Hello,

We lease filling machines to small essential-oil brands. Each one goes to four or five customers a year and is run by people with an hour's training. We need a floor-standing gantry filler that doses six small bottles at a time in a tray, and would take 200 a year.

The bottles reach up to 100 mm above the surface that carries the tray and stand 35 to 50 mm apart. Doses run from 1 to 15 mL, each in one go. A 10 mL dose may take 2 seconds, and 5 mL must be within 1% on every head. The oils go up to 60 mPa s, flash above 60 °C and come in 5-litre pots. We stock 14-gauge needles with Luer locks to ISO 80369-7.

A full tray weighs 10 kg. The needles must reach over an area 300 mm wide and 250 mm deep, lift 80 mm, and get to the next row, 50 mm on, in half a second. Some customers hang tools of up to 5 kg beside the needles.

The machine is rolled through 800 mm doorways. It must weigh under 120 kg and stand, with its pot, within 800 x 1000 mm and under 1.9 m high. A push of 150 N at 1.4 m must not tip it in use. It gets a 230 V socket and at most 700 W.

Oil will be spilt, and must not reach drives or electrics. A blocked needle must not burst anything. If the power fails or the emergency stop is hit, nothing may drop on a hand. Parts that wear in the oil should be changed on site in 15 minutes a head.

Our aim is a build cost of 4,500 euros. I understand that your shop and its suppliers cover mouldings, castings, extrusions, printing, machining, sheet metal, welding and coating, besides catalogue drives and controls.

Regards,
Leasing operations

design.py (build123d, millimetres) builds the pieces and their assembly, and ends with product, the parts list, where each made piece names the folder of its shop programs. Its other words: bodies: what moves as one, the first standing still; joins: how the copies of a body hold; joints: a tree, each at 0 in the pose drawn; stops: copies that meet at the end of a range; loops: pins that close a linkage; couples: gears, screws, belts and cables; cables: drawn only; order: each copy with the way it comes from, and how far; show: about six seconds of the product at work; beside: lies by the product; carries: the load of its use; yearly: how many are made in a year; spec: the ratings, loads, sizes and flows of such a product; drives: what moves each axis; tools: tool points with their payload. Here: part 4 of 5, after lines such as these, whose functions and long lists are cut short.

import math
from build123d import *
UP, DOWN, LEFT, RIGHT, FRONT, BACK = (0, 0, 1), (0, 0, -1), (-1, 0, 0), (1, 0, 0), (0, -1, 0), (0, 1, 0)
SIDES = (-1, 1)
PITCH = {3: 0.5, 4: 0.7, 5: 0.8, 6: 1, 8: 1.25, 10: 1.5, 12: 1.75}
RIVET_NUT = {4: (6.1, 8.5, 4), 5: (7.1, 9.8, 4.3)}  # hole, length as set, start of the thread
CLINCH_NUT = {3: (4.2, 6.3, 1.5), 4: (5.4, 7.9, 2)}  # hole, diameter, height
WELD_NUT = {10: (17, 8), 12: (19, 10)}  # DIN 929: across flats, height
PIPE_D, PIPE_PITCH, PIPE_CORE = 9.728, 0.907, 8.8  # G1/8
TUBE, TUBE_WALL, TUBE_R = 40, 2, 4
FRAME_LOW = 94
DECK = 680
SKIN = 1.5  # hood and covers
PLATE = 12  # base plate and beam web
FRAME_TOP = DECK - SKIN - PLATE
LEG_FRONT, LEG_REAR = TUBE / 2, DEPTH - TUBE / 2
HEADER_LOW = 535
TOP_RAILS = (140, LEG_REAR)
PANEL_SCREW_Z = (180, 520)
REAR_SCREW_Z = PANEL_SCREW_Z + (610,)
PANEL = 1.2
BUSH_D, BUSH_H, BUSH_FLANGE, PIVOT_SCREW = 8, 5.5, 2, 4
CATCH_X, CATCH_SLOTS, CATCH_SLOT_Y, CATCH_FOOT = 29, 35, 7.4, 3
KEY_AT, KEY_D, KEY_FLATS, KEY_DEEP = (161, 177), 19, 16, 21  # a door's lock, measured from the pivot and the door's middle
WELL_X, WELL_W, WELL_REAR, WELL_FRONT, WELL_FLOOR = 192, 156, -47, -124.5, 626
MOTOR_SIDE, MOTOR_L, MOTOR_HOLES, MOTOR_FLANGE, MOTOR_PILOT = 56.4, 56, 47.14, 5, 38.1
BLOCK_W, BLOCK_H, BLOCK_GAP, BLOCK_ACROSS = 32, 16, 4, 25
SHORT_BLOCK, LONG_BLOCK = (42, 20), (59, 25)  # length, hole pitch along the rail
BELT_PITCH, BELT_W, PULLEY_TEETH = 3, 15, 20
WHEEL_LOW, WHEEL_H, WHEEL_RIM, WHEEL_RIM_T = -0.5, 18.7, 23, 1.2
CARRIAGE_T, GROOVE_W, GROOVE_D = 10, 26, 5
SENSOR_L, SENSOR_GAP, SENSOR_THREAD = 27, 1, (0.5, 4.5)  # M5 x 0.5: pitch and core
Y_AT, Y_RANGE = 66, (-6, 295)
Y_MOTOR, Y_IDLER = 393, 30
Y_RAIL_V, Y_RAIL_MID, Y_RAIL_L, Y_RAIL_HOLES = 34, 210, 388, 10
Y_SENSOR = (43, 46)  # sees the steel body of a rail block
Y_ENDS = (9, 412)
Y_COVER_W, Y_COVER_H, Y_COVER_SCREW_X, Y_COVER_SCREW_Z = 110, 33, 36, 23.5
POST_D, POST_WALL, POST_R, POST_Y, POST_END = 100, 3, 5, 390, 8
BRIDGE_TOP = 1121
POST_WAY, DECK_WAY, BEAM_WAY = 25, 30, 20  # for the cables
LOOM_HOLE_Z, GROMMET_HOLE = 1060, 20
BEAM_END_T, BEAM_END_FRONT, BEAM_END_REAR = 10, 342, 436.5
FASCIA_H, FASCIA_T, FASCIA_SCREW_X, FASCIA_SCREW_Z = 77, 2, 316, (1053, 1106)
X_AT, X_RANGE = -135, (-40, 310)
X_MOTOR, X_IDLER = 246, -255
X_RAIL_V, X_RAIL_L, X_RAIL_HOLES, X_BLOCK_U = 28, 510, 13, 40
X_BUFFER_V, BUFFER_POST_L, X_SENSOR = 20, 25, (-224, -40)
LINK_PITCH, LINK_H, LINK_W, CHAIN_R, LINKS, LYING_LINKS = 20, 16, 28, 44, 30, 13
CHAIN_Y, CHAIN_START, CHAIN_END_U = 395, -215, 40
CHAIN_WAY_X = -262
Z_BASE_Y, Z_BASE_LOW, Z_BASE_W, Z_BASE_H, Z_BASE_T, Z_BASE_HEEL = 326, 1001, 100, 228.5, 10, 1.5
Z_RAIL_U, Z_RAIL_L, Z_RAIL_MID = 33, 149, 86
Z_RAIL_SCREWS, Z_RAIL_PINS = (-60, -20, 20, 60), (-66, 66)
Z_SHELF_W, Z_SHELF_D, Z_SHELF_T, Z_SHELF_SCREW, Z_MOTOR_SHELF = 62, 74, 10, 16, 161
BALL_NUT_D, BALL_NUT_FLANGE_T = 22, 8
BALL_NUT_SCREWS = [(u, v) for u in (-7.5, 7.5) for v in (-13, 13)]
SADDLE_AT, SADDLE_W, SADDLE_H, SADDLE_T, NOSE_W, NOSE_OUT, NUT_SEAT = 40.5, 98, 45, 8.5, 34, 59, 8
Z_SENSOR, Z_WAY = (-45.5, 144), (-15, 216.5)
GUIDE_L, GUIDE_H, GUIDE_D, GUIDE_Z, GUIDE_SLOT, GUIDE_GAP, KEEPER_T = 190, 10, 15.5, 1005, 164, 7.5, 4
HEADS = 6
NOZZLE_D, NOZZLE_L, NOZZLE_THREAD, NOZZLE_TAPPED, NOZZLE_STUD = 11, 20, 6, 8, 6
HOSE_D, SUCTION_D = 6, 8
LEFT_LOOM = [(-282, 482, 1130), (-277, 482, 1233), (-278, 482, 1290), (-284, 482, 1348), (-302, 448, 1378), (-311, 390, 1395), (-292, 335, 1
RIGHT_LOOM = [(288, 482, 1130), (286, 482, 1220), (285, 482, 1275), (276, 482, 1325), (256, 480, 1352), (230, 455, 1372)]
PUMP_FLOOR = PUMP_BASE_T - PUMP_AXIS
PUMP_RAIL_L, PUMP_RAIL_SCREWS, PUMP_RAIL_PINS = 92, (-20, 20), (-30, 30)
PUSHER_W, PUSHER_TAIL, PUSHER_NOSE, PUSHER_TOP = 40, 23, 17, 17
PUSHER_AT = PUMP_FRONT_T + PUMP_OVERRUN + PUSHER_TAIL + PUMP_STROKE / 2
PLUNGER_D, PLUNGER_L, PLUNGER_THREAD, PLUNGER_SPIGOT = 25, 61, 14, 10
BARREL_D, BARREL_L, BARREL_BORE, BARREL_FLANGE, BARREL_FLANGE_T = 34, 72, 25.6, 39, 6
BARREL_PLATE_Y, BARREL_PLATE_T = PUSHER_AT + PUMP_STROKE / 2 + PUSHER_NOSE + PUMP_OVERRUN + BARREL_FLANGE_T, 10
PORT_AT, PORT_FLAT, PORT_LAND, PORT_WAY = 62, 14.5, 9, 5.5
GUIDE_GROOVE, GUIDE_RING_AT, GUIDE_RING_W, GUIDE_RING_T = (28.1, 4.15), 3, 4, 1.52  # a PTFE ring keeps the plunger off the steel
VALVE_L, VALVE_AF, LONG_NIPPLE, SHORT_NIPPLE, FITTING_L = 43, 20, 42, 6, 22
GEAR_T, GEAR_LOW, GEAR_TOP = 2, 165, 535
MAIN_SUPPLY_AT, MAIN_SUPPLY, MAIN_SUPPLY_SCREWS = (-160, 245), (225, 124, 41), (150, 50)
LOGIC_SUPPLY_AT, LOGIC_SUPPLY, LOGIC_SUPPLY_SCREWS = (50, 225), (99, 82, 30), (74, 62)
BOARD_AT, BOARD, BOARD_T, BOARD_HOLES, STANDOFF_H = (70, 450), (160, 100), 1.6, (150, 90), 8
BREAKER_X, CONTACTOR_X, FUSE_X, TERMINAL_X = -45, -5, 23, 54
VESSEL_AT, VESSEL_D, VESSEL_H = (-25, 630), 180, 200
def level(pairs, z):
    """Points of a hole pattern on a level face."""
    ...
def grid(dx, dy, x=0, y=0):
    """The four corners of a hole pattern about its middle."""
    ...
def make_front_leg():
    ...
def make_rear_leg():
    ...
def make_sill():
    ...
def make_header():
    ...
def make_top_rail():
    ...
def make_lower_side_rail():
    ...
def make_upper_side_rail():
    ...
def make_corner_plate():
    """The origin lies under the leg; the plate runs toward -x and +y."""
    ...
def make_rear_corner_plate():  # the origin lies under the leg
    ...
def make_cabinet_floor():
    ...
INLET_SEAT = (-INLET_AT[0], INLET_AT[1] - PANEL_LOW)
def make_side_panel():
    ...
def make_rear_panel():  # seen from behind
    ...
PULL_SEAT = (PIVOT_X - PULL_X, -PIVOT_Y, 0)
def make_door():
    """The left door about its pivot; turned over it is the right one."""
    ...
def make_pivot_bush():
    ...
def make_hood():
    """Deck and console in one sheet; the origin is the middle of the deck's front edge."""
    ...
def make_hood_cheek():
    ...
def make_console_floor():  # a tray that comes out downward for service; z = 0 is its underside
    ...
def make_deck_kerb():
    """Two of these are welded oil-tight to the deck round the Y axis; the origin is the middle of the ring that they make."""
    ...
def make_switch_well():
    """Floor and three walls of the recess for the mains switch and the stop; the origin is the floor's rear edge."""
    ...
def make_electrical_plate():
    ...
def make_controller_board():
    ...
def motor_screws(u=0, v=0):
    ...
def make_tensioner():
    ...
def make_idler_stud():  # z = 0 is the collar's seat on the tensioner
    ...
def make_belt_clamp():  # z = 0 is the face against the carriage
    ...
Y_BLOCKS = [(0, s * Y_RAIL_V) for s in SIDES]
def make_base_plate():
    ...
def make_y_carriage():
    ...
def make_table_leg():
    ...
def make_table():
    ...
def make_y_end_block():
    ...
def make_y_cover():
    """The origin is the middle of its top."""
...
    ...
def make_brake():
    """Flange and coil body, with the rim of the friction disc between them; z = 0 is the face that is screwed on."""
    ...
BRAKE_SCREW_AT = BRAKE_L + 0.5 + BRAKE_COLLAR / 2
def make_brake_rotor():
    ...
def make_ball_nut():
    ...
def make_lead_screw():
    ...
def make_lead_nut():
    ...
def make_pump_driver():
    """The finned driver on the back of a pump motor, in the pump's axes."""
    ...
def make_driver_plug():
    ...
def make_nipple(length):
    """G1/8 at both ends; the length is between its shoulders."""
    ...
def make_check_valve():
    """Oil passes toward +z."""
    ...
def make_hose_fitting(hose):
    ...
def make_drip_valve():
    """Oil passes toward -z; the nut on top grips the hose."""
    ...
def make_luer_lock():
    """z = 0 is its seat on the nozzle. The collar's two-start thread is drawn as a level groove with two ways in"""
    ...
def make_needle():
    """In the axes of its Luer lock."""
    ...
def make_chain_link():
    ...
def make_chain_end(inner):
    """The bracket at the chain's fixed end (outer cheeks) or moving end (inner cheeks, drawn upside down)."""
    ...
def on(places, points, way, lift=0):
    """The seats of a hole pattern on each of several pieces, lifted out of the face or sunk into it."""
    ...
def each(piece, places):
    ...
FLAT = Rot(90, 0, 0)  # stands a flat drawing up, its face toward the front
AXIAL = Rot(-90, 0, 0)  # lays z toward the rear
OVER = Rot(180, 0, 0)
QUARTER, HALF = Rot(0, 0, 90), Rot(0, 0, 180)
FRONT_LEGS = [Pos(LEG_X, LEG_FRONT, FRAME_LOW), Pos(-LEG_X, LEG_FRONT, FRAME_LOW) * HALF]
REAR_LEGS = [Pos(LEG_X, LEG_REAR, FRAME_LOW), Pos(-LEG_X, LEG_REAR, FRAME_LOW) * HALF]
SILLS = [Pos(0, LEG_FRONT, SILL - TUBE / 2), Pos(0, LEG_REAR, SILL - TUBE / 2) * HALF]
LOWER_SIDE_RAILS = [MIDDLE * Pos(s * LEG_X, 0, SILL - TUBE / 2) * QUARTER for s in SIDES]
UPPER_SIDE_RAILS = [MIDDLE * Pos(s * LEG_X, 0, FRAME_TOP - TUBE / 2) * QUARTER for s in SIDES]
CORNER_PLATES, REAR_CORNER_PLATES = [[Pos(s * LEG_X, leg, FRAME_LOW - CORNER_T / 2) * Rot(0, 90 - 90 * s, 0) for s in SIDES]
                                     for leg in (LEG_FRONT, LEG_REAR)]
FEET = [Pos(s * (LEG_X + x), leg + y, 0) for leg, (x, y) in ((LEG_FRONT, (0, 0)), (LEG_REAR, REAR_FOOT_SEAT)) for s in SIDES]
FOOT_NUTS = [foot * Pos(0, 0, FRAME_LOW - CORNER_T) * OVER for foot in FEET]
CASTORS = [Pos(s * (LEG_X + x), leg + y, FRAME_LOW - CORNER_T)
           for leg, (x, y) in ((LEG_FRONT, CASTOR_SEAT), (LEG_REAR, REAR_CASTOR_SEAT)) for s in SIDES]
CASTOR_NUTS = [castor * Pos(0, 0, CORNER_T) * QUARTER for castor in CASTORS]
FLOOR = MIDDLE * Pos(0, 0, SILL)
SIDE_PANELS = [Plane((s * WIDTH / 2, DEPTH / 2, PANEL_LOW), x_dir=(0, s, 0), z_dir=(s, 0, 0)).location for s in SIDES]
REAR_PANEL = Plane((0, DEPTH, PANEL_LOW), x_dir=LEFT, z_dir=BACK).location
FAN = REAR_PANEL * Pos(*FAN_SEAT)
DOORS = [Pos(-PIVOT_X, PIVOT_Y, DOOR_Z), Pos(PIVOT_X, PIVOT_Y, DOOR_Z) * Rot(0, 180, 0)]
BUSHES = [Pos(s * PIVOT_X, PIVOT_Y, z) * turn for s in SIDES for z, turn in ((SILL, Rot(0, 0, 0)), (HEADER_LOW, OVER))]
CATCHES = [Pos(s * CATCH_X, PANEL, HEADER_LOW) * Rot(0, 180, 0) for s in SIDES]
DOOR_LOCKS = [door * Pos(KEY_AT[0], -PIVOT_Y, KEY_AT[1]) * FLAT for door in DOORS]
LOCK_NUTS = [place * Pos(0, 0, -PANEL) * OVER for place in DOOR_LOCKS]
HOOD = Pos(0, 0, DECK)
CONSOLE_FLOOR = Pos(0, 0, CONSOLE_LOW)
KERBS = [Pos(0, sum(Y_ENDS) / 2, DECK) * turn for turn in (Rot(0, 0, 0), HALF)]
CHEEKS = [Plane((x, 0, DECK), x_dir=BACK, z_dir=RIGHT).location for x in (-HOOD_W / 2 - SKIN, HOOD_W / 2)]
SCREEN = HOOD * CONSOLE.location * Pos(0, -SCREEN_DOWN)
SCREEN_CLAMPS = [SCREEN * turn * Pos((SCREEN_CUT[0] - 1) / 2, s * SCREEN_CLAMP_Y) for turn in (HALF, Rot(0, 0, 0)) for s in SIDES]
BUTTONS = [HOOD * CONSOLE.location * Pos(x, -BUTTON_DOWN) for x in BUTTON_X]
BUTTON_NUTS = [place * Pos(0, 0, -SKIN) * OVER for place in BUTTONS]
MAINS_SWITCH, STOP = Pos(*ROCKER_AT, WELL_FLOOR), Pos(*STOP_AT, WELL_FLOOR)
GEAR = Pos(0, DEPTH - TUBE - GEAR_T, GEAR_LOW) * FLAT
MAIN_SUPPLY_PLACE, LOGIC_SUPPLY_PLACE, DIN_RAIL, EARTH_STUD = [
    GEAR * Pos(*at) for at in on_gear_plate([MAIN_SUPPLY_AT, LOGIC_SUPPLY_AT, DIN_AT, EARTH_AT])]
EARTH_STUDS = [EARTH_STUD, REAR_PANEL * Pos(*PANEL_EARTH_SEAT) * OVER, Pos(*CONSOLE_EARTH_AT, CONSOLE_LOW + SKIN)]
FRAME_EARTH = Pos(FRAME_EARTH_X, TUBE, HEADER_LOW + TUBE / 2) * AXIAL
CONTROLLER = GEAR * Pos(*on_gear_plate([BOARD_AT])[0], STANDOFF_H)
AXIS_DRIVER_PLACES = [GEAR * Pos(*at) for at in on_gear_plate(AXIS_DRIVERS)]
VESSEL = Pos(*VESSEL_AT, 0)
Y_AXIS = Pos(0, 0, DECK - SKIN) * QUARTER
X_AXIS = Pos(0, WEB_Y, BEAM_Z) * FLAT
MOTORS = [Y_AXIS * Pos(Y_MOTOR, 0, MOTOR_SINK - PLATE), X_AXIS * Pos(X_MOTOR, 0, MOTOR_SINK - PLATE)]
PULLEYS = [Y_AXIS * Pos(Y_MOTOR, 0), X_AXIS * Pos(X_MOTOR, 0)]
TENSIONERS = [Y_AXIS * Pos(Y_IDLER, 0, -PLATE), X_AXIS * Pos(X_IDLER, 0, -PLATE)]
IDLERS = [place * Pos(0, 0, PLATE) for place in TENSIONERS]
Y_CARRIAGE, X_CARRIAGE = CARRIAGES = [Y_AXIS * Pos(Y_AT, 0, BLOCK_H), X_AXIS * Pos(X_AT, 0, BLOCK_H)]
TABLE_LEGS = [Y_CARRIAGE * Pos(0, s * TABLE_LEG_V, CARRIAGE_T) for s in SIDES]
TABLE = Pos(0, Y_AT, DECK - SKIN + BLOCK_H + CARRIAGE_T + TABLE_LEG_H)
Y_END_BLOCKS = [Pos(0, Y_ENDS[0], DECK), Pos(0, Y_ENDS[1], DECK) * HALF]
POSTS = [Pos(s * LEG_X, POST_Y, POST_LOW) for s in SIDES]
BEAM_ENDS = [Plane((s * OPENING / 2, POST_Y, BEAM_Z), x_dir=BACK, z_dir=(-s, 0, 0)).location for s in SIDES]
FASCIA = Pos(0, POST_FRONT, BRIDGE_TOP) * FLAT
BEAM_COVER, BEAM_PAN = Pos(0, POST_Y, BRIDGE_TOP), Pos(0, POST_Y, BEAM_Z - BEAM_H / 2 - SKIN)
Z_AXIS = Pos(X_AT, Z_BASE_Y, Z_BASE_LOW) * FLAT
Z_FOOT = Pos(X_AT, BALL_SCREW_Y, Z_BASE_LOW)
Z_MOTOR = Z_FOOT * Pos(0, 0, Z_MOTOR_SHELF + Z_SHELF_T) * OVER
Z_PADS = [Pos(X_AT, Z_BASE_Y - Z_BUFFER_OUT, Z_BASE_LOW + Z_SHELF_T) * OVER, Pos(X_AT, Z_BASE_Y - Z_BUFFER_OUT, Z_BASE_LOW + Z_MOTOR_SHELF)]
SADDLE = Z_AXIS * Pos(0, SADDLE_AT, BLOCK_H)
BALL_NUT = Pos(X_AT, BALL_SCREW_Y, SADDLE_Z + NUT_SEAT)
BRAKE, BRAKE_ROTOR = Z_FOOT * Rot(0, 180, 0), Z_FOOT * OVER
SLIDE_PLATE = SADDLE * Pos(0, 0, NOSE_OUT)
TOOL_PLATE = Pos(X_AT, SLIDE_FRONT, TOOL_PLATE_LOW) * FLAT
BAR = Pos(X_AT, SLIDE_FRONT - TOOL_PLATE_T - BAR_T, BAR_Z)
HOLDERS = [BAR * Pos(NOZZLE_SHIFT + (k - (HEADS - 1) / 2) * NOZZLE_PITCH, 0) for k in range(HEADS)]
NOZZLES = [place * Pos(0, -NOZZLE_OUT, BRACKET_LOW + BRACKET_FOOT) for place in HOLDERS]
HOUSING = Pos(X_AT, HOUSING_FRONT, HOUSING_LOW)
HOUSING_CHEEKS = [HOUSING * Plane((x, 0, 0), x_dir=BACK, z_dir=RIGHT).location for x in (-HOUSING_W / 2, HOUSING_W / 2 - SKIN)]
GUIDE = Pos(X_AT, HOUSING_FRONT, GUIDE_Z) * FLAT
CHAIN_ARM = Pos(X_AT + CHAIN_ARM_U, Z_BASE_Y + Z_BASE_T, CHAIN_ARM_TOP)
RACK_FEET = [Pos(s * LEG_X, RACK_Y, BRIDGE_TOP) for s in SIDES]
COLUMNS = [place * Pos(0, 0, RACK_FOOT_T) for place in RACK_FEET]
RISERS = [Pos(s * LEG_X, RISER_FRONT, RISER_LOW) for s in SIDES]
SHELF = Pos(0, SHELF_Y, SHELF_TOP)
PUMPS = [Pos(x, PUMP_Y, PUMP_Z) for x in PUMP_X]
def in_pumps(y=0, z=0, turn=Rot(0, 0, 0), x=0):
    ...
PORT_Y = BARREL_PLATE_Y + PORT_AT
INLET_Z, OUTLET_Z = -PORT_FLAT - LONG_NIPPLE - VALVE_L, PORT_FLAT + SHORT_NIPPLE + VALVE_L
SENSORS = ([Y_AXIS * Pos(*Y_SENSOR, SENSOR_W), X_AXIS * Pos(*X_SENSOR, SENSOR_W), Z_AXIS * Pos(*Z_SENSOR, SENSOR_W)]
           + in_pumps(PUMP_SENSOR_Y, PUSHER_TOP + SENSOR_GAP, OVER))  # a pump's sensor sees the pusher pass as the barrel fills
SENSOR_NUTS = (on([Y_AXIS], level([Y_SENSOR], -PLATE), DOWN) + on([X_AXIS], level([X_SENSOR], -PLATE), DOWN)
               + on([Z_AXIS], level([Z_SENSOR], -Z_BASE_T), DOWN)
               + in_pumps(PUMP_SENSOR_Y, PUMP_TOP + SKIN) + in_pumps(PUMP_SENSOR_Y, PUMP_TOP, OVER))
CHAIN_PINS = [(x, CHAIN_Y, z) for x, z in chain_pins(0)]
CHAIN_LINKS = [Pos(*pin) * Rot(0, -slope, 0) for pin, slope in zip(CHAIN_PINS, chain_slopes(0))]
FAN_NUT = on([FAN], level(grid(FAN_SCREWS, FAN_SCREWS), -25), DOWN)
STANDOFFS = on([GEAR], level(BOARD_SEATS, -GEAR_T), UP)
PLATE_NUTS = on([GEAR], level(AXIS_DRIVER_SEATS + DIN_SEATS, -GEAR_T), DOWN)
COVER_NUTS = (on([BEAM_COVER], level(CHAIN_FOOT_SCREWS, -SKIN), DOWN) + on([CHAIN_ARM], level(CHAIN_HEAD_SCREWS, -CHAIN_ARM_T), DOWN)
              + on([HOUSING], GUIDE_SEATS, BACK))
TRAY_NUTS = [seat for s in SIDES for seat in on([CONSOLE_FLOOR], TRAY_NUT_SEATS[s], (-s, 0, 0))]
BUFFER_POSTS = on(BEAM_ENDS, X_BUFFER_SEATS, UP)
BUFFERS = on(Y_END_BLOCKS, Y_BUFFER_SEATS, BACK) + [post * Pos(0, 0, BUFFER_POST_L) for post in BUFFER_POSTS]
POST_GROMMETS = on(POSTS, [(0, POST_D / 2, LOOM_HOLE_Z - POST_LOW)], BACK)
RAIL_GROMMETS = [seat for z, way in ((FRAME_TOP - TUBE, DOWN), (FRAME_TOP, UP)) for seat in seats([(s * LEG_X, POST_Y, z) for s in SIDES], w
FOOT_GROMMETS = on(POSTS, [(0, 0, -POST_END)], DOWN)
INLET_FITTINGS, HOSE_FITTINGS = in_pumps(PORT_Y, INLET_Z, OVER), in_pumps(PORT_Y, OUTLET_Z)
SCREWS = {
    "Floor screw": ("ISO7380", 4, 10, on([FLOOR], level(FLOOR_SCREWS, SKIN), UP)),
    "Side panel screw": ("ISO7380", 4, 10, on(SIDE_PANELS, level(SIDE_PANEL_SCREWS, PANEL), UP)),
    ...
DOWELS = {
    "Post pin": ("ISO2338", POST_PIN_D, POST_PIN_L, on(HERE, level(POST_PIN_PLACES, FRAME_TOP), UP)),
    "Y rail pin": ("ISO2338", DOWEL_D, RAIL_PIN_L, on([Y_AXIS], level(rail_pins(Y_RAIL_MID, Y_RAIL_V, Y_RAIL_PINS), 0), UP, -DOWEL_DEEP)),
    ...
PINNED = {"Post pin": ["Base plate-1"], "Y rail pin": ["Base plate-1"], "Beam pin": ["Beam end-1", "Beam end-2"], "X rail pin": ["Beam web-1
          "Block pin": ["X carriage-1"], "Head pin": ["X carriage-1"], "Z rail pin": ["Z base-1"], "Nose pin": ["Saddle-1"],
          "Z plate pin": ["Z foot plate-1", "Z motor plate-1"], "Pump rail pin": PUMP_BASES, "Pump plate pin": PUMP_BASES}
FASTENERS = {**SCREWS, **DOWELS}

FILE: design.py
FASTENER_KINDS = {"ISO4762": make_cap_screw, "ISO7380": make_button_screw, "ISO10642": make_countersunk_screw, "ISO4026": make_set_screw,
                  "ISO2338": make_dowel}

# Screws that go into rivet nuts: what they clamp, and the tube that each goes into
RIVETED = {
    "Floor screw": (SKIN, ["Sill-1", "Sill-2"] * 2),
    "Side panel screw": (PANEL, [leg for leg in ("Rear leg-2", "Front leg-2", "Front leg-1", "Rear leg-1") for _ in PANEL_SCREW_Z]),
    "Rear panel screw": (PANEL, [leg for leg in ("Rear leg-1", "Rear leg-2") for _ in REAR_SCREW_Z]),
    "Electrical plate screw": (GEAR_T, [leg for leg in ("Rear leg-2", "Rear leg-1") for _ in PANEL_SCREW_Z]),
    "Pivot screw": (BUSH_H, ["Sill-1", "Header-1"] * 2),
    "Catch screw": (CATCH_FOOT, ["Header-1"] * 4),
    "Earth screw": (1, ["Header-1"]),
    "Fascia screw": (FASCIA_T, ["Left post-1"] * 2 + ["Right post-1"] * 2),
    "Beam screw": (BEAM_END_T - 5.5, ["Left post-1"] * 4 + ["Right post-1"] * 4),
}
RIVET_NUTS = {m: [(place * Pos(0, 0, -grip), tube) for name, (grip, tubes) in RIVETED.items() if SCREWS[name][1] == m
                  for place, tube in zip(SCREWS[name][3], tubes)] for m in RIVET_NUT}


def fasteners(name):
    kind, m, length, places = FASTENERS[name]
    return each(FASTENER_KINDS[kind](m, length), places)


if __name__ == "__main__":
    assembly = Compound(children=[
        *each(make_front_leg(), FRONT_LEGS),  # Front leg
        *each(make_rear_leg(), REAR_LEGS),  # Rear leg
        *each(make_sill(), SILLS),  # Sill
        Pos(0, LEG_FRONT, HEADER_LOW + TUBE / 2) * make_header(),  # Header-1
        *each(make_top_rail(), [Pos(0, y, FRAME_TOP - TUBE / 2) for y in TOP_RAILS]),  # Top rail
        *each(make_lower_side_rail(), LOWER_SIDE_RAILS),  # Lower side rail
        *each(make_upper_side_rail(), UPPER_SIDE_RAILS),  # Upper side rail
        *each(make_corner_plate(), CORNER_PLATES),  # Corner plate
        *each(make_rear_corner_plate(), REAR_CORNER_PLATES),  # Rear corner plate
        *each(make_weld_nut(12), [foot * Pos(0, 0, FRAME_LOW) for foot in FEET]),  # Foot weld nut
        *each(make_weld_nut(10), CASTOR_NUTS),  # Castor weld nut
        *each(make_levelling_foot(), FEET),  # Levelling foot
        *each(make_nut(12, 18, 6), FOOT_NUTS),  # Foot nut
        *each(make_castor_fork(), CASTORS),  # Castor fork
        *each(make_castor_wheel(), on(CASTORS, [AXLE], FRONT)),  # Castor wheel
        *each(make_castor_tyre(), on(CASTORS, [AXLE], FRONT)),  # Castor tyre
        FLOOR * make_cabinet_floor(),  # Cabinet floor-1
        *each(make_side_panel(), SIDE_PANELS),  # Side panel
        REAR_PANEL * make_rear_panel(),  # Rear panel-1
        FAN * make_fan(),  # Fan-1
        REAR_PANEL * Pos(*INLET_SEAT, PANEL) * make_mains_inlet(),  # Mains inlet-1
        *each(make_door(), DOORS),  # Door
        *each(make_door_pull(), [door * Pos(*PULL_SEAT) * FLAT for door in DOORS]),  # Door pull
        *each(make_pivot_bush(), BUSHES),  # Pivot bush
        *each(make_door_catch(), CATCHES),  # Door catch
        *each(make_door_lock(), DOOR_LOCKS),  # Door lock
        *each(make_lock_cam(), DOOR_LOCKS),  # Lock cam
        VESSEL * make_vessel(),  # Oil vessel-1
        VESSEL * Pos(0, 0, VESSEL_H) * make_vessel_lid(),  # Vessel lid-1

        HOOD * make_hood(),  # Hood-1
        *each(make_hood_cheek(), CHEEKS),  # Hood cheek
        *each(make_deck_kerb(), KERBS),  # Deck kerb
        CONSOLE_FLOOR * make_console_floor(),  # Console floor-1
        Pos(WELL_X, WELL_REAR, WELL_FLOOR) * make_switch_well(),  # Switch well-1
        SCREEN * make_screen(),  # Screen-1
        SCREEN * make_screen_glass(),  # Screen glass-1
        *each(make_screen_clamp(), SCREEN_CLAMPS),  # Screen clamp
        *each(make_push_button(), BUTTONS),  # Push button
        BUTTONS[0] * make_button_cap(),  # Start cap-1
        *each(make_button_cap(), BUTTONS[1:]),  # Button cap
        *each(make_nut(19, 22, 3), BUTTON_NUTS + LOCK_NUTS),  # Button nut
        STOP * make_stop_switch(),  # Stop switch-1
        STOP * make_stop_head(),  # Stop head-1
        STOP * Pos(0, 0, -SKIN) * OVER * make_nut(16, 19, 4),  # Stop nut-1
        MAINS_SWITCH * make_mains_switch(),  # Mains switch-1
        MAINS_SWITCH * make_mains_rocker(),  # Mains rocker-1

        GEAR * make_electrical_plate(),  # Electrical plate-1

        MAIN_SUPPLY_PLACE * make_supply(MAIN_SUPPLY, MAIN_SUPPLY_SCREWS, 4),  # Motor supply-1
        LOGIC_SUPPLY_PLACE * make_supply(LOGIC_SUPPLY, LOGIC_SUPPLY_SCREWS, 3),  # Logic supply-1
        *each(make_axis_driver(), AXIS_DRIVER_PLACES),  # Axis driver
        *each(make_ring(3, CLINCH_NUT[3][0], GEAR_T + STANDOFF_H), STANDOFFS),  # Standoff
        CONTROLLER * make_controller_board(),  # Controller board-1
        DIN_RAIL * make_din_rail(),  # DIN rail-1
        DIN_RAIL * Pos(BREAKER_X, 0) * make_din_module(36, 82, 72),  # Breaker-1
        DIN_RAIL * Pos(CONTACTOR_X, 0) * make_din_module(36, 85, 66),  # Contactor-1
        DIN_RAIL * Pos(FUSE_X, 0) * make_din_module(18.6, 60, 56),  # Fuse row-1
        DIN_RAIL * Pos(TERMINAL_X, 0) * make_din_module(42, 50, 46),  # Terminal row-1
        *each(make_ring(5.3, 10, 1), EARTH_STUDS + [FRAME_EARTH]),  # Earth washer
        *each(make_nut(5, 8, 4.7), [place * Pos(0, 0, 1) for place in EARTH_STUDS]),  # Earth nut

        Y_AXIS * make_base_plate(),  # Base plate-1
        *each(make_rail(Y_RAIL_L, Y_RAIL_HOLES), [Y_AXIS * Pos(Y_RAIL_MID, s * Y_RAIL_V) for s in SIDES]),  # Y rail
        *each(make_rail_block(LONG_BLOCK), [Y_AXIS * Pos(Y_AT, v) for _, v in Y_BLOCKS]),  # Y block
        *each(make_motor(5.1), MOTORS),  # Belt motor
        *each(make_motor_shaft(), MOTORS),  # Motor shaft
        *each(make_pulley(), PULLEYS),  # Pulley
        *each(make_tensioner(), TENSIONERS),  # Tensioner
        *each(make_idler_stud(), TENSIONERS),  # Idler stud
        *each(make_idler(), IDLERS),  # Idler
        *each(make_ring(5, 7.6, WHEEL_H), [place * Pos(0, 0, WHEEL_LOW) for place in IDLERS]),  # Idler inner ring
        *each(make_e_clip(), [place * Pos(0, 0, WHEEL_LOW + WHEEL_H + 0.05) for place in IDLERS]),  # Idler clip
        PULLEYS[0] * make_belt(Y_MOTOR - Y_IDLER),  # Y belt-1
        PULLEYS[1] * make_belt(X_MOTOR - X_IDLER),  # X belt-1
        *each(make_belt_clamp(), [place * Pos(0, 0, GROOVE_D) for place in CARRIAGES]),  # Belt clamp
        *each(make_buffer_post(), BUFFER_POSTS),  # Buffer post
        *each(make_buffer(), BUFFERS),  # Buffer
        *each(make_home_sensor(), SENSORS),  # Home sensor
        *each(make_nut(5, 8, 2.5), SENSOR_NUTS),  # Sensor nut
        Y_CARRIAGE * make_y_carriage(),  # Y carriage-1
        *each(make_table_leg(), TABLE_LEGS),  # Table leg
        TABLE * make_table(),  # Table-1
        *each(make_y_end_block(), Y_END_BLOCKS),  # Y end block
        Pos(0, sum(Y_ENDS) / 2, DECK + Y_COVER_H) * make_y_cover(),  # Y cover-1

        POSTS[0] * make_left_post(),  # Left post-1
        POSTS[1] * make_right_post(),  # Right post-1
        *each(make_post_foot(), [post * Pos(0, 0, -POST_END) for post in POSTS]),  # Post foot
        *each(make_post_cap(), [post * Pos(0, 0, POST_L) for post in POSTS]),  # Post cap
        *each(make_grommet(GROMMET_HOLE, POST_WALL), POST_GROMMETS),  # Post grommet
        *each(make_grommet(POST_WAY, POST_END), FOOT_GROMMETS),  # Foot grommet
        *each(make_grommet(POST_WAY, TUBE_WALL), RAIL_GROMMETS),  # Rail grommet
        X_AXIS * make_beam_web(),  # Beam web-1
        *each(make_beam_end(), BEAM_ENDS),  # Beam end
        *each(make_rail(X_RAIL_L, X_RAIL_HOLES), [X_AXIS * Pos(0, s * X_RAIL_V) for s in SIDES]),  # X rail
        *each(make_rail_block(SHORT_BLOCK), [X_AXIS * Pos(X_AT + u, v) for u, v in X_BLOCKS]),  # X block
        X_CARRIAGE * make_x_carriage(),  # X carriage-1
        FASCIA * make_beam_fascia(),  # Beam fascia-1
        BEAM_COVER * make_beam_cover(),  # Beam cover-1
        BEAM_PAN * make_beam_pan(),  # Beam pan-1
        Pos(CHAIN_WAY_X, CHAIN_Y + 5, BRIDGE_TOP) * make_grommet(GROMMET_HOLE, SKIN),  # Beam grommet-1
        Pos(*CHAIN_PINS[0]) * make_chain_end(inner=False),  # Chain foot-1
        *each(make_chain_link(), CHAIN_LINKS),  # Chain link
        Pos(*CHAIN_PINS[-1]) * Rot(0, 180, 0) * make_chain_end(inner=True),  # Chain head-1
        CHAIN_ARM * make_chain_arm(),  # Chain arm-1

        Z_AXIS * make_z_base(),  # Z base-1
        *each(make_tapped_rail(Z_RAIL_L, Z_RAIL_SCREWS), [Z_AXIS * Pos(s * Z_RAIL_U, Z_RAIL_MID) * QUARTER for s in SIDES]),  # Z rail
        *each(make_rail_block(SHORT_BLOCK), [Z_AXIS * Pos(s * Z_RAIL_U, SADDLE_AT) * QUARTER for s in SIDES]),  # Z block
        Z_FOOT * make_z_foot_plate(),  # Z foot plate-1
        Z_FOOT * Pos(0, 0, Z_SHELF_T - 7) * make_ring(8, 12.5, 7),  # Z inner ring-1
        Z_FOOT * Pos(0, 0, Z_SHELF_T - 7) * make_ring(12.6, 22, 7),  # Z outer ring-1
        Z_FOOT * Pos(0, 0, Z_MOTOR_SHELF) * make_z_motor_plate(),  # Z motor plate-1
        *each(make_pad(), Z_PADS),  # Z buffer
        Z_MOTOR * make_motor(5.1),  # Z motor-1
        Z_MOTOR * make_ball_screw(),  # Ball screw-1
        BALL_NUT * make_ball_nut(),  # Ball nut-1
        SADDLE * make_saddle(),  # Saddle-1
        BRAKE * make_brake(),  # Z brake-1
        BRAKE_ROTOR * make_brake_rotor(),  # Brake rotor-1
        SLIDE_PLATE * make_slide_plate(),  # Slide plate-1
        TOOL_PLATE * make_tool_plate(),  # Tool plate-1
        HOUSING * make_z_housing(),  # Z housing-1
        *each(make_housing_cheek(), HOUSING_CHEEKS),  # Housing cheek
        GUIDE * make_hose_guide(),  # Hose guide-1
        GUIDE * Pos(0, 0, GUIDE_D) * make_hose_keeper(),  # Hose keeper-1
        BAR * make_nozzle_bar(),  # Nozzle bar-1
        *each(make_nozzle_holder(), HOLDERS),  # Nozzle holder
        *each(make_nozzle_bracket(), HOLDERS),  # Nozzle bracket
        *each(make_nozzle(), NOZZLES),  # Nozzle
        *each(make_drip_valve(), [place * Pos(0, 0, NOZZLE_L) for place in NOZZLES]),  # Drip valve
        *each(make_luer_lock(), NOZZLES),  # Luer lock
        *each(make_needle(), NOZZLES),  # Needle

        *each(make_rack_foot(), RACK_FEET),  # Rack foot
        *each(make_rack_column(), COLUMNS),  # Rack column
        RISERS[0] * make_left_riser(),  # Left riser-1
        RISERS[1] * make_right_riser(),  # Right riser-1
        SHELF * make_shelf(),  # Shelf-1
        *each(make_pump_base(), PUMPS),  # Pump base
        *each(make_pump_motor_plate(), PUMPS),  # Pump motor plate
        *each(make_motor(4), in_pumps(turn=AXIAL)),  # Pump motor
        *each(make_pump_driver(), PUMPS),  # Pump driver
        *each(make_driver_plug(), PUMPS),  # Driver plug
        *each(make_lead_screw(), in_pumps(turn=AXIAL)),  # Lead screw
        *each(make_lead_nut(), in_pumps(PUSHER_AT - PUSHER_TAIL, turn=AXIAL)),  # Lead nut
        *each(make_tapped_rail(PUMP_RAIL_L, PUMP_RAIL_SCREWS), in_pumps(PUSHER_AT, PUMP_FLOOR, QUARTER)),  # Pump rail
        *each(make_rail_block(SHORT_BLOCK), in_pumps(PUSHER_AT, PUMP_FLOOR, QUARTER)),  # Pump block
        *each(make_pusher(), in_pumps(PUSHER_AT)),  # Pusher
        *each(make_plunger(), in_pumps(PUSHER_AT + PUSHER_NOSE, turn=AXIAL)),  # Plunger
        *each(make_barrel_plate(), in_pumps(BARREL_PLATE_Y)),  # Barrel plate
        *each(make_barrel(), in_pumps(BARREL_PLATE_Y, turn=AXIAL)),  # Barrel
        *each(make_o_ring(), in_pumps(BARREL_PLATE_Y - BARREL_FLANGE_T / 2, turn=AXIAL)),  # Plunger seal
        *each(make_guide_ring(), in_pumps(BARREL_PLATE_Y + GUIDE_RING_AT, turn=AXIAL)),  # Guide ring
        *each(make_pump_cover(), PUMPS),  # Pump cover
        *each(make_nipple(LONG_NIPPLE), in_pumps(PORT_Y, -PORT_FLAT, OVER)),  # Inlet nipple
        *each(make_nipple(SHORT_NIPPLE), in_pumps(PORT_Y, PORT_FLAT)),  # Outlet nipple
        *each(make_check_valve(), in_pumps(PORT_Y, INLET_Z) + in_pumps(PORT_Y, OUTLET_Z - VALVE_L)),  # Check valve
        *each(make_hose_fitting(SUCTION_D), INLET_FITTINGS),  # Inlet fitting
        *each(make_hose_fitting(HOSE_D), HOSE_FITTINGS),  # Hose fitting
        *each(make_cable_tie(), [Pos(*loom[1]) for loom in (LEFT_LOOM, RIGHT_LOOM)]),  # Loom tie

        *fasteners("Floor screw"),  # Floor screw
        *fasteners("Side panel screw"),  # Side panel screw
        *fasteners("Rear panel screw"),  # Rear panel screw
        *fasteners("Fan screw"),  # Fan screw
        *fasteners("Pivot screw"),  # Pivot screw
        *fasteners("Catch screw"),  # Catch screw
        *fasteners("Cam screw"),  # Cam screw
        *fasteners("Base screw"),  # Base screw
        *fasteners("Post screw"),  # Post screw
        *fasteners("Tray screw"),  # Tray screw
        *fasteners("Electrical plate screw"),  # Electrical plate screw
        *fasteners("Motor supply screw"),  # Motor supply screw
        *fasteners("Logic supply screw"),  # Logic supply screw
        *fasteners("Driver screw"),  # Driver screw
        *fasteners("Board screw"),  # Board screw
        *fasteners("Earth stud"),  # Earth stud
        *fasteners("Earth screw"),  # Earth screw
        *fasteners("Y rail screw"),  # Y rail screw
        *fasteners("X rail screw"),  # X rail screw
        *fasteners("Motor screw"),  # Motor screw
        *fasteners("Pulley screw"),  # Pulley screw
        *fasteners("Tensioner screw"),  # Tensioner screw
        *fasteners("Y block screw"),  # Y block screw
        *fasteners("X block screw"),  # X block screw
        *fasteners("Belt clamp screw"),  # Belt clamp screw
        *fasteners("Table leg screw"),  # Table leg screw
        *fasteners("Table screw"),  # Table screw
        *fasteners("Y end screw"),  # Y end screw
        *fasteners("Y cover screw"),  # Y cover screw
        *fasteners("Web screw"),  # Web screw
        *fasteners("Beam screw"),  # Beam screw
        *fasteners("Fascia screw"),  # Fascia screw
        *fasteners("Beam cover screw"),  # Beam cover screw
        *fasteners("Head screw"),  # Head screw
        *fasteners("Z rail screw"),  # Z rail screw
        *fasteners("Z plate screw"),  # Z plate screw
        *fasteners("Z motor screw"),  # Z motor screw
        *fasteners("Saddle screw"),  # Saddle screw
        *fasteners("Ball nut screw"),  # Ball nut screw
        *fasteners("Brake screw"),  # Brake screw
        *fasteners("Brake hub screw"),  # Brake hub screw
        *fasteners("Slide screw"),  # Slide screw
        *fasteners("Tool screw"),  # Tool screw
        *fasteners("Bar screw"),  # Bar screw
        *fasteners("Holder screw"),  # Holder screw
        *fasteners("Bracket screw"),  # Bracket screw
        *fasteners("Pinch screw"),  # Pinch screw
        *fasteners("Housing screw"),  # Housing screw
        *fasteners("Guide screw"),  # Guide screw
        *fasteners("Keeper screw"),  # Keeper screw
        *fasteners("Chain arm screw"),  # Chain arm screw
        *fasteners("Chain screw"),  # Chain screw
        *fasteners("Rack foot screw"),  # Rack foot screw
        *fasteners("Column screw"),  # Column screw
        *fasteners("Riser screw"),  # Riser screw
        *fasteners("Shelf screw"),  # Shelf screw
        *fasteners("Pump screw"),  # Pump screw
        *fasteners("Pump motor screw"),  # Pump motor screw
        *fasteners("Pump plate screw"),  # Pump plate screw
        *fasteners("Pump rail screw"),  # Pump rail screw
        *fasteners("Barrel plate screw"),  # Barrel plate screw
        *fasteners("Pusher screw"),  # Pusher screw
        *fasteners("Lead nut screw"),  # Lead nut screw
        *fasteners("Barrel screw"),  # Barrel screw
        *fasteners("Pump cover screw"),  # Pump cover screw
        *fasteners("Post pin"),  # Post pin
        *fasteners("Y rail pin"),  # Y rail pin
        *fasteners("Beam pin"),  # Beam pin
        *fasteners("X rail pin"),  # X rail pin
        *fasteners("Block pin"),  # Block pin
        *fasteners("Head pin"),  # Head pin
        *fasteners("Z rail pin"),  # Z rail pin
        *fasteners("Z plate pin"),  # Z plate pin
        *fasteners("Nose pin"),  # Nose pin
        *fasteners("Pump rail pin"),  # Pump rail pin
        *fasteners("Pump plate pin"),  # Pump plate pin
        *each(make_nut(4, 7, 3.2), FAN_NUT),  # Fan nut
        *each(make_rivet_nut(4), [place for place, _ in RIVET_NUTS[4]]),  # Rivet nut M4
        *each(make_rivet_nut(5), [place for place, _ in RIVET_NUTS[5]]),  # Rivet nut M5
        *each(make_clinch_nut(4), PLATE_NUTS),  # Plate nut
        *each(make_clinch_nut(4), TRAY_NUTS),  # Tray nut
        *each(make_clinch_nut(3), COVER_NUTS),  # Cover nut
    ])


# ------------------------------------------------------------------ the product

GREY, BLUE = "#d6dae2 paint", "#3580d8 paint"
GOLD, BRIGHT = "#f0d080 anodised aluminium", "aluminium"
STEEL, SHEET, ALLOY, STAINLESS = "mild steel S235", "steel DC01", "aluminium 6061-T6", "stainless steel 316"


def made(material, finish, *names):
    return {name: {"folder": name.lower().replace(" ", "_"), "material": material, "finish": finish} for name in names}


def bought(what, material, finish, grams, threads=(), **more):
    return {"bought": what, "material": material, "finish": finish, "grams": grams, "threads": list(threads), **more}


def male(d, pitch, start, end):
    return {"male": True, "d": d, "pitch": pitch, "from": [0, 0, start], "to": [0, 0, end]}


def female(d, pitch, points, way, depth):
    return [{"male": False, "d": d, "pitch": pitch, "from": list(point), "to": [p - w * depth for p, w in zip(point, way)]} for point in points]


def block_threads(kind):
    return female(3, PITCH[3], level(grid(kind[1], BLOCK_ACROSS), BLOCK_H), UP, 4.5)


def rail_threads(places):
    return female(4, PITCH[4], [(u, 0, 0) for u in places], DOWN, 7)


CASTOR = "stem castor 65 mm, M10"
TOUCH_SCREEN = "7-inch touch screen 24 V 7 W, RS-232"
BUTTON = "panel push button 19 mm, momentary, 24 V"
EMERGENCY_STOP = "emergency stop 16 mm, twist release, 2 NC"
ROCKER = "lit rocker switch 31 x 25, 2 poles, 230 V 16 A"
BELT_MOTOR = "NEMA 23 stepper motor 57 x 56, 1.2 N m, 2.8 A"
Z_ACTUATOR = "NEMA 23 stepper motor 1.2 N m, 2.8 A, with ball screw 12 x 10"
PUMP_ACTUATOR = "NEMA 23 stepper motor 1.2 N m with driver 24 V 2 A and lead screw Tr8 x 2"
Z_BRAKE = "spring-applied brake 0.5 N m, 24 V 7 W, bore 6, with flange"
IDLER = "toothed idler HTD 3M, 20 teeth, 15 wide, on two ball bearings with spacer, bore 5"
CHAIN = "cable chain 10 x 20, pitch 20, bend radius 38"
Y_GUIDE, X_GUIDE, Z_GUIDE, PUMP_GUIDE = [f"miniature profile rail 15 x {length} with carriage" for length in (Y_RAIL_L, X_RAIL_L, Z_RAIL_L, PUMP_RAIL_L)]
GUIDE_STEEL = ("bearing steel 100Cr6", "steel")

pieces = {
    **made(STEEL, GREY, "Front leg", "Rear leg", "Sill", "Header", "Top rail", "Lower side rail", "Upper side rail", "Corner plate",
           "Rear corner plate", "Left post", "Right post", "Post foot", "Post cap"),
    **made(SHEET, GREY, "Cabinet floor", "Hood", "Hood cheek", "Console floor", "Switch well", "Y cover", "Beam fascia", "Beam cover",
           "Beam pan", "Z housing", "Housing cheek", "Chain arm", "Deck kerb"),
    **made(SHEET, BLUE, "Door", "Side panel", "Rear panel"),
    **made("galvanised steel DX51D", "zinc steel", "Electrical plate", "Pump cover"),
    **made(ALLOY, BRIGHT, "Base plate", "Tensioner", "Belt clamp", "Y carriage", "Table leg", "Y end block", "Beam web", "Beam end",
           "X carriage", "Z base", "Z foot plate", "Z motor plate", "Saddle", "Slide plate"),
    **made(ALLOY, GOLD, "Tool plate", "Nozzle bar", "Nozzle holder", "Nozzle bracket", "Rack foot", "Rack column", "Left riser", "Right riser",
           "Shelf", "Pump base", "Pump motor plate", "Barrel plate", "Pusher"),
    **made(STAINLESS, "stainless steel", "Nozzle", "Plunger", "Barrel"),
    **made("alloy steel 42CrMo4", "blackened steel", "Idler stud"),
    **made("brass C360", "brass", "Pivot bush"),
    **made("phenolic laminate", "#a87848 plastic", "Table"),
    **made("acetal (POM)", "black plastic", "Hose guide", "Hose keeper"),
    **made("FR4", "green plastic", "Controller board"),
    **{name: {"bought": f"{kind} M{m}x{length}", "finish": "blackened steel"} for name, (kind, m, length, _) in SCREWS.items()},
    **{name: {"bought": f"{kind} {d}x{length}"} for name, (kind, d, length, _) in DOWELS.items()},
    **{f"Rivet nut M{m}": bought(f"blind rivet nut M{m}, reduced head, sheet 0.5-3, steel, as set", "steel", "zinc steel", grams,
                                 female(m, PITCH[m], [(0, 0, -start)], UP, length - start))
       for (m, (_, length, start)), grams in zip(RIVET_NUT.items(), (1.1, 1.6))},
    **{f"{name} weld nut": bought(f"weld nut DIN 929 M{m}", STEEL, GREY, grams, female(m, PITCH[m], [(0, 0, 0)], DOWN, WELD_NUT[m][1]))
       for name, m, grams in (("Foot", 12, 15), ("Castor", 10, 10))},
    "Plate nut": {"bought": "CLINCH M4"},
    "Tray nut": {"bought": "CLINCH M4"},
    "Cover nut": {"bought": "CLINCH M3"},
    "Standoff": {"bought": f"STANDOFF M3x{GEAR_T + STANDOFF_H}"},
    "Foot nut": {"bought": "ISO4035 M12"},
    "Fan nut": {"bought": "ISO4032 M4"},
    "Earth nut": {"bought": "ISO4032 M5"},
    "Earth washer": bought("toothed lock washer DIN 6798 A5", "steel", "zinc steel", 0.3),
    "Sensor nut": {"bought": "ISO4035 M5x0.5"},
    "Idler clip": {"bought": "DIN6799 4"},
    "Z inner ring": {"bought": "BEARING 608"},
    "Z outer ring": {"bought": "BEARING 608"},
    "Z buffer": {"bought": "FOOT 10x3"},
    "Plunger seal": {"bought": "ORING 25x2", "material": "rubber FKM"},
    "Levelling foot": bought("levelling foot 80 mm, M12 x 100", "steel", "#55565a steel", 330, [male(12, PITCH[12], FOOT_HEX[1], FOOT_STEM)]),
    "Castor fork": bought(CASTOR, "steel", "zinc steel", 190, [male(10, PITCH[10], 0, 14)]),
    "Castor wheel": bought(CASTOR, "PP", "#8a8a90 plastic", 45),
    "Castor tyre": bought(CASTOR, "TPU", "#4a2020 plastic", 40),
    "Door pull": bought("flush pull 40 x 100, snap-in", "ABS", "#c4c6c8 plastic", 22),
    "Door catch": bought("magnetic catch 46 x 14, 40 N", "ABS", "white plastic", 14),
    "Door lock": bought("cam lock M19 x 1 with key", "brass", "chrome", 45,
                        [male(KEY_D, 1, 0, -18)] + female(4, PITCH[4], [(0, 0, -KEY_DEEP)], DOWN, 8)),
    "Lock cam": bought("cam of the door lock", "steel", "zinc steel", 8),
    "Fan": bought("axial fan 80 x 25, 24 V 2 W", "PBT-GF30", "black plastic", 80),
    "Mains inlet": bought("IEC C14 inlet with filter and 6.3 A fuse, 230 V, snap-in", "PA6", "black plastic", 60),
    "Oil vessel": bought("stainless pot 5 L", "stainless steel 304", "stainless steel", 900),
    "Vessel lid": bought("lid with hose collar for a 5 L pot", "stainless steel 304", "stainless steel", 220),
    "Screen": bought(TOUCH_SCREEN, "ABS", "black plastic", 500),
    "Screen glass": bought(TOUCH_SCREEN, "glass", "#4a4a60 plastic", 60),
    "Screen clamp": bought("panel clamp of the touch screen", "steel", "zinc steel", 5),
    "Push button": bought(BUTTON, "stainless steel 304", "stainless steel", 22, [male(19, 1, 0, -18)]),
    "Start cap": bought(BUTTON, "PC", "#3838a8 plastic", 1),
    "Button cap": bought(BUTTON, "PC", "#404448 plastic", 1),
    "Button nut": bought("panel nut M19 x 1", "brass", "chrome", 4, female(19, 1, [(0, 0, 3)], UP, 3)),
    "Stop switch": bought(EMERGENCY_STOP, "PA6", "black plastic", 16, [male(16, 1, 0, -12)]),
    "Stop head": bought(EMERGENCY_STOP, "PC", "#c8382c plastic", 6),
    "Stop nut": bought("panel nut M16 x 1", "brass", "chrome", 3, female(16, 1, [(0, 0, 4)], UP, 4)),
    "Mains switch": bought(ROCKER, "PA6", "black plastic", 12),
    "Mains rocker": bought(ROCKER, "PC", "#c81828 plastic", 2),
    "Post grommet": bought("rubber grommet 20 x 3", "rubber NBR", "black rubber", 2),
    "Foot grommet": bought("rubber grommet 25 x 8", "rubber NBR", "black rubber", 3),
    "Rail grommet": bought("rubber grommet 25 x 2", "rubber NBR", "black rubber", 2),
    "Beam grommet": bought("rubber grommet 20 x 1.5", "rubber NBR", "black rubber", 2),
    "Loom tie": bought("cable tie 2.5 x 100", "PA6", "white plastic", 0.2, flexible=True),
    "Motor supply": bought("enclosed power supply 230 V to 24 V 600 W, with terminal cover", "aluminium", "aluminium", 950,
                           female(4, PITCH[4], level(grid(*MAIN_SUPPLY_SCREWS), 0), DOWN, 5)),
    "Logic supply": bought("enclosed power supply 230 V to 24 V 50 W, with terminal cover", "aluminium", "aluminium", 230,
                           female(3, PITCH[3], level(grid(*LOGIC_SUPPLY_SCREWS), 0), DOWN, 4)),
    "Axis driver": bought("stepper driver 24 V 4.2 A", "aluminium", "black paint", 230),
    "DIN rail": bought("top-hat rail 35 x 7.5 x 160", "steel", "zinc steel", 55),
    "Breaker": bought("circuit breaker, 2 poles, C6, 230 V", "PA6", "white plastic", 200),
    "Contactor": bought("installation contactor 40 A, 24 V coil", "PA6", "light grey plastic", 230),
    "Fuse row": bought("three rail fuse terminals with 5 x 20 fuses of 6.3 A", "PA6", "black plastic", 45),
    "Terminal row": bought("eight rail terminals 4 mm2", "PA6", "grey plastic", 70),
    "Y rail": bought(Y_GUIDE, *GUIDE_STEEL, 410),
    "Y block": bought(Y_GUIDE, *GUIDE_STEEL, 92, block_threads(LONG_BLOCK)),
    "X rail": bought(X_GUIDE, *GUIDE_STEEL, 540),
    "X block": bought(X_GUIDE, *GUIDE_STEEL, 59, block_threads(SHORT_BLOCK)),
    "Z rail": bought(Z_GUIDE, *GUIDE_STEEL, 160, rail_threads(Z_RAIL_SCREWS)),
    "Z block": bought(Z_GUIDE, *GUIDE_STEEL, 59, block_threads(SHORT_BLOCK)),
    "Pump rail": bought(PUMP_GUIDE, *GUIDE_STEEL, 98, rail_threads(PUMP_RAIL_SCREWS)),
    "Pump block": bought(PUMP_GUIDE, *GUIDE_STEEL, 59, block_threads(SHORT_BLOCK)),
    "Belt motor": bought(BELT_MOTOR, "steel", "black paint", 680),
    "Motor shaft": bought(BELT_MOTOR, "steel", "steel", 20),
    "Pulley": bought("timing pulley HTD 3M, 20 teeth, 15 wide, bore 8, without hub", "aluminium", "aluminium", 11,
                     [thread for way in (BACK, RIGHT) for thread in female(4, PITCH[4], [pulley_screw_seat(way, 8)], way, 4)]),
    "Idler": bought(IDLER, "aluminium", "aluminium", 14),
    "Idler inner ring": bought(IDLER, "steel", "steel", 3),
    "Y belt": bought(f"timing belt HTD {2 * (Y_MOTOR - Y_IDLER) + BELT_PITCH * PULLEY_TEETH}-3M-15", "rubber CR", "black rubber", 30, flexible=True),
    "X belt": bought(f"timing belt HTD {2 * (X_MOTOR - X_IDLER) + BELT_PITCH * PULLEY_TEETH}-3M-15", "rubber CR", "black rubber", 41, flexible=True),
    "Buffer": bought("rubber buffer 10 x 10, M4", "rubber NR", "black rubber", 3, [male(4, PITCH[4], 0, -8)]),
    "Buffer post": bought(f"hexagon standoff M4 x {BUFFER_POST_L}, male and female", "steel", "zinc steel", 8,
                          [male(4, PITCH[4], 0, -8)] + female(4, PITCH[4], [(0, 0, BUFFER_POST_L)], UP, 10)),
    "Home sensor": bought("inductive sensor M5, 24 V, NPN, 1.5 mm on all metals", "stainless steel 304", "stainless steel", 5, [male(5, 0.5, 0, -SENSOR_L)]),
    "Chain foot": bought(CHAIN, "PA6-GF30", "#34383c plastic", 5),
    "Chain link": bought(CHAIN, "PA6-GF30", "#34383c plastic", 4),
    "Chain head": bought(CHAIN, "PA6-GF30", "#34383c plastic", 5),
    "Z motor": bought(Z_ACTUATOR, "steel", "black paint", 680),
    "Ball screw": bought(Z_ACTUATOR, "steel", "steel", 150),
    "Ball nut": bought(Z_ACTUATOR, "steel", "steel", 95, female(3, PITCH[3], level(BALL_NUT_SCREWS, 0), DOWN, BALL_NUT_FLANGE_T)),
    "Z brake": bought(Z_BRAKE, "steel", "zinc steel", 240),
    "Brake rotor": bought(Z_BRAKE, "steel", "steel", 20, female(3, PITCH[3], [(7.5, 0, BRAKE_SCREW_AT)], RIGHT, 4.5)),
    "Drip valve": bought("anti-drip check valve M6, opens at 0.3 bar, 25 bar, with clamping nut for 6 x 4 hose and captive FKM seal",
                         STAINLESS, "stainless steel", 8, [male(NOZZLE_THREAD, PITCH[NOZZLE_THREAD], 0, -NOZZLE_STUD)]),
    "Luer lock": bought("male Luer lock adapter M6, ISO 80369-7, 25 bar, with captive FKM seal", STAINLESS, "stainless steel", 4,
                        [male(NOZZLE_THREAD, PITCH[NOZZLE_THREAD], 0, NOZZLE_STUD)]),
    "Needle": bought("steel dispensing needle 14G x 25 with steel Luer lock hub", "stainless steel 304", "stainless steel", 3),
    "Guide ring": bought("slit rod guide ring 25 x 28 x 4", "PTFE", "white plastic", 1, flexible=True),
    "Pump motor": bought(PUMP_ACTUATOR, "steel", "black paint", 680, female(4, PITCH[4], level(motor_screws(), 0), UP, MOTOR_FLANGE)),
    "Pump driver": bought(PUMP_ACTUATOR, "aluminium", "#26262a paint", 110),
    "Driver plug": bought(PUMP_ACTUATOR, "PA6", "#8cc0a0 plastic", 8),
    "Lead screw": bought(PUMP_ACTUATOR, "stainless steel 304", "stainless steel", 35),
    "Lead nut": bought(PUMP_ACTUATOR, "phosphor bronze", "brass", 13),
    "Inlet nipple": bought("long hexagon nipple G1/8 with captive FKM seals", STAINLESS, "stainless steel", 45,
                           [male(PIPE_D, PIPE_PITCH, 0, -7), male(PIPE_D, PIPE_PITCH, LONG_NIPPLE, LONG_NIPPLE + 7)]),
    "Outlet nipple": bought("hexagon nipple G1/8 with captive FKM seals", STAINLESS, "stainless steel", 13,
                            [male(PIPE_D, PIPE_PITCH, 0, -7), male(PIPE_D, PIPE_PITCH, SHORT_NIPPLE, SHORT_NIPPLE + 7)]),
    "Check valve": bought("spring check valve G1/8, opens at 0.1 bar, FKM seat", STAINLESS, "stainless steel", 85,
                          female(PIPE_D, PIPE_PITCH, [(0, 0, 0)], DOWN, 9) + female(PIPE_D, PIPE_PITCH, [(0, 0, VALVE_L)], UP, 9)),
    **{name: bought(f"compression hose fitting G1/8 for {d} x {d - 2} hose, with captive FKM seal", STAINLESS, "stainless steel", grams,
                    [male(PIPE_D, PIPE_PITCH, 0, -7)]) for name, d, grams in (("Hose fitting", HOSE_D, 17), ("Inlet fitting", SUCTION_D, 19))},
}
pieces["Plunger"]["threads"] = [male(PLUNGER_THREAD, 1, -2, -PLUNGER_SPIGOT)]
for name, at, depth in (("Base plate", Y_SENSOR, PLATE), ("Beam web", X_SENSOR, PLATE), ("Z base", Z_SENSOR, Z_BASE_T)):
    pieces[name]["threads"] = female(5, 0.5, level([at], 0), UP, depth)
pieces["Pusher"]["threads"] = female(PLUNGER_THREAD, 1, [(0, PUSHER_NOSE, 0)], BACK, PLUNGER_SPIGOT + 1.5)


def named(name, first, last=None):
    """Copies 1 to first, or first to last."""
    return [f"{name}-{k}" for k in (range(first, last + 1) if last else range(1, first + 1))]


def share(name, part=1, parts=1):
    """The screws or dowels of one of several like assemblies."""
    count = len(FASTENERS[name][3]) // parts
    return named(name, (part - 1) * count + 1, part * count)


def numbered(k, *names):
    return [f"{name}-{k}" for name in names]


def spot(place, x=0, y=0, z=0):
    return [round(value, 3) for value in (place * Pos(x, y, z)).position]


def heading(place, way=UP):
    return [round(value, 4) + 0 for value in (place * Pos(*way)).position - place.position]


PUMP_NUMBERS = range(1, HEADS + 1)

MOVING_LINKS = range(LYING_LINKS + 1, LINKS + 1)

bodies = {
    "frame": [],
    "left door": ["Door-1", "Door pull-1", "Door lock-1", "Lock cam-1", "Cam screw-1", "Button nut-4"],
    "right door": ["Door-2", "Door pull-2", "Door lock-2", "Lock cam-2", "Cam screw-2", "Button nut-5"],
    "table": ["Y carriage-1", "Table-1", "Belt clamp-1", *named("Y block", 2), *named("Table leg", 2), *share("Y block screw"),
              *share("Belt clamp screw", 1, 2), *share("Table leg screw"), *share("Table screw")],
    "carriage": [*numbered(1, "X carriage", "Z base", "Z foot plate", "Z outer ring", "Z motor plate", "Z motor", "Z brake", "Z housing",
                           "Hose guide", "Hose keeper", "Chain arm", "Chain head"), "Belt clamp-2", "Home sensor-3", "Sensor nut-3",
                 *named("X block", 4), *named("Cover nut", 3, 6),
                 *[copy for name in ("Z rail", "Z buffer", "Housing cheek") for copy in named(name, 2)],
                 *share("Belt clamp screw", 2, 2), *share("Chain screw", 2, 2),
                 *[copy for name in ("X block screw", "Head screw", "Z rail screw", "Z plate screw", "Z motor screw", "Brake screw", "Housing screw",
                                     "Guide screw", "Keeper screw", "Chain arm screw", "Block pin", "Head pin", "Z rail pin", "Z plate pin")
                   for copy in share(name)]],
    "slide": [*numbered(1, "Saddle", "Ball nut", "Slide plate", "Tool plate", "Nozzle bar"), *named("Z block", 2),
              *[copy for name in ("Nozzle holder", "Nozzle bracket", "Nozzle", "Drip valve", "Luer lock", "Needle") for copy in named(name, HEADS)],
              *[copy for name in ("Saddle screw", "Ball nut screw", "Slide screw", "Tool screw", "Bar screw", "Holder screw", "Bracket screw",
                                  "Pinch screw", "Nose pin") for copy in share(name)]],
    "z rotor": numbered(1, "Ball screw", "Z inner ring", "Brake rotor", "Brake hub screw"),
    **{f"{axis} rotor": [*numbered(k, "Motor shaft", "Pulley"), *share("Pulley screw", k, 2)] for k, axis in enumerate("yx", 1)},
    **{f"{axis} idler": [f"Idler-{k}"] for k, axis in enumerate("yx", 1)},
    **{f"plunger {k}": [*numbered(k, "Pusher", "Plunger", "Pump block", "Lead nut"), *share("Pusher screw", k, HEADS),
                        *share("Lead nut screw", k, HEADS)] for k in PUMP_NUMBERS},
    **{f"pump rotor {k}": [f"Lead screw-{k}"] for k in PUMP_NUMBERS},
    **{f"link {k}": [f"Chain link-{k}"] for k in MOVING_LINKS},
}

DIN_MODULES = numbered(1, "Breaker", "Contactor", "Fuse row", "Terminal row")
LEGS = {"left": ("Front leg-2", "Rear leg-2"), "right": ("Front leg-1", "Rear leg-1")}
CORNERS = named("Corner plate", 2) + named("Rear corner plate", 2)
joins = [
    *[[rail, leg, "weld"] for rail in ("Sill-1", "Header-1") for leg in named("Front leg", 2)],
    *[[rail, leg, "weld"] for rail in ("Sill-2", "Top rail-2") for leg in named("Rear leg", 2)],
    *[["Top rail-1", rail, "weld"] for rail in named("Upper side rail", 2)],
    *[[rail, leg, "weld"] for k, legs in enumerate(LEGS.values(), 1) for rail in numbered(k, "Lower side rail", "Upper side rail") for leg in legs],
    *[[plate, piece, "weld"] for k, legs in enumerate(LEGS.values(), 1) for plate, leg in zip(numbered(k, "Corner plate", "Rear corner plate"), legs)
      for piece in (leg, f"Lower side rail-{k}")],
    *[[plate, "Sill-2", "weld"] for plate in named("Rear corner plate", 2)],
    *[[nut, plate, "weld"] for k, plate in enumerate(CORNERS, 1) for nut in numbered(k, "Foot weld nut", "Castor weld nut")],  # projection welds
    *[[pin, host, "press"] for name, hosts in PINNED.items() for k, host in enumerate(hosts, 1) for pin in share(name, k, len(hosts))],
    *[[f"Rivet nut M{m}-{k}", tube, "crimp"] for m, nuts in RIVET_NUTS.items() for k, (_, tube) in enumerate(nuts, 1)],
    *[[copy, "Electrical plate-1", "press"] for copy in named("Plate nut", len(PLATE_NUTS)) + named("Standoff", 4)],
    *[[nut, sheet, "press"] for k, sheet in enumerate(numbered(1, "Beam cover", "Chain arm", "Z housing"), 1) for nut in named("Cover nut", 2 * k - 1, 2 * k)],
    *[[end, post, "weld"] for k, post in enumerate(("Left post-1", "Right post-1"), 1) for end in numbered(k, "Post foot", "Post cap")],
    *[[piece, "Hood-1", "weld"] for piece in (*named("Hood cheek", 2), *named("Deck kerb", 2), "Switch well-1")],
    ["Deck kerb-1", "Deck kerb-2", "weld"],
    *[[nut, "Console floor-1", "press"] for nut in named("Tray nut", len(TRAY_NUTS))],
    *[[cheek, "Z housing-1", "weld"] for cheek in named("Housing cheek", 2)],
    *[[clamp, "Screen-1", "clamp"] for clamp in named("Screen clamp", 4)],
    *[[f"Door pull-{k}", f"Door-{k}", "snap"] for k in (1, 2)],
    ["Mains switch-1", "Switch well-1", "snap"], ["Mains inlet-1", "Rear panel-1", "snap"],
    ["Beam grommet-1", "Beam cover-1", "snap"],
    *[[grommet, rail, "snap"] for grommet, rail in zip(named("Rail grommet", 4), named("Upper side rail", 2) * 2)],
    ["Post grommet-1", "Left post-1", "snap"], ["Post grommet-2", "Right post-1", "snap"],
    *[[f"Foot grommet-{k}", f"Post foot-{k}", "snap"] for k in (1, 2)],
    *[[module, "DIN rail-1", "snap"] for module in DIN_MODULES],
    ["Vessel lid-1", "Oil vessel-1", "rests"],
    *[[f"Idler stud-{k}", f"Tensioner-{k}", "press"] for k in (1, 2)],
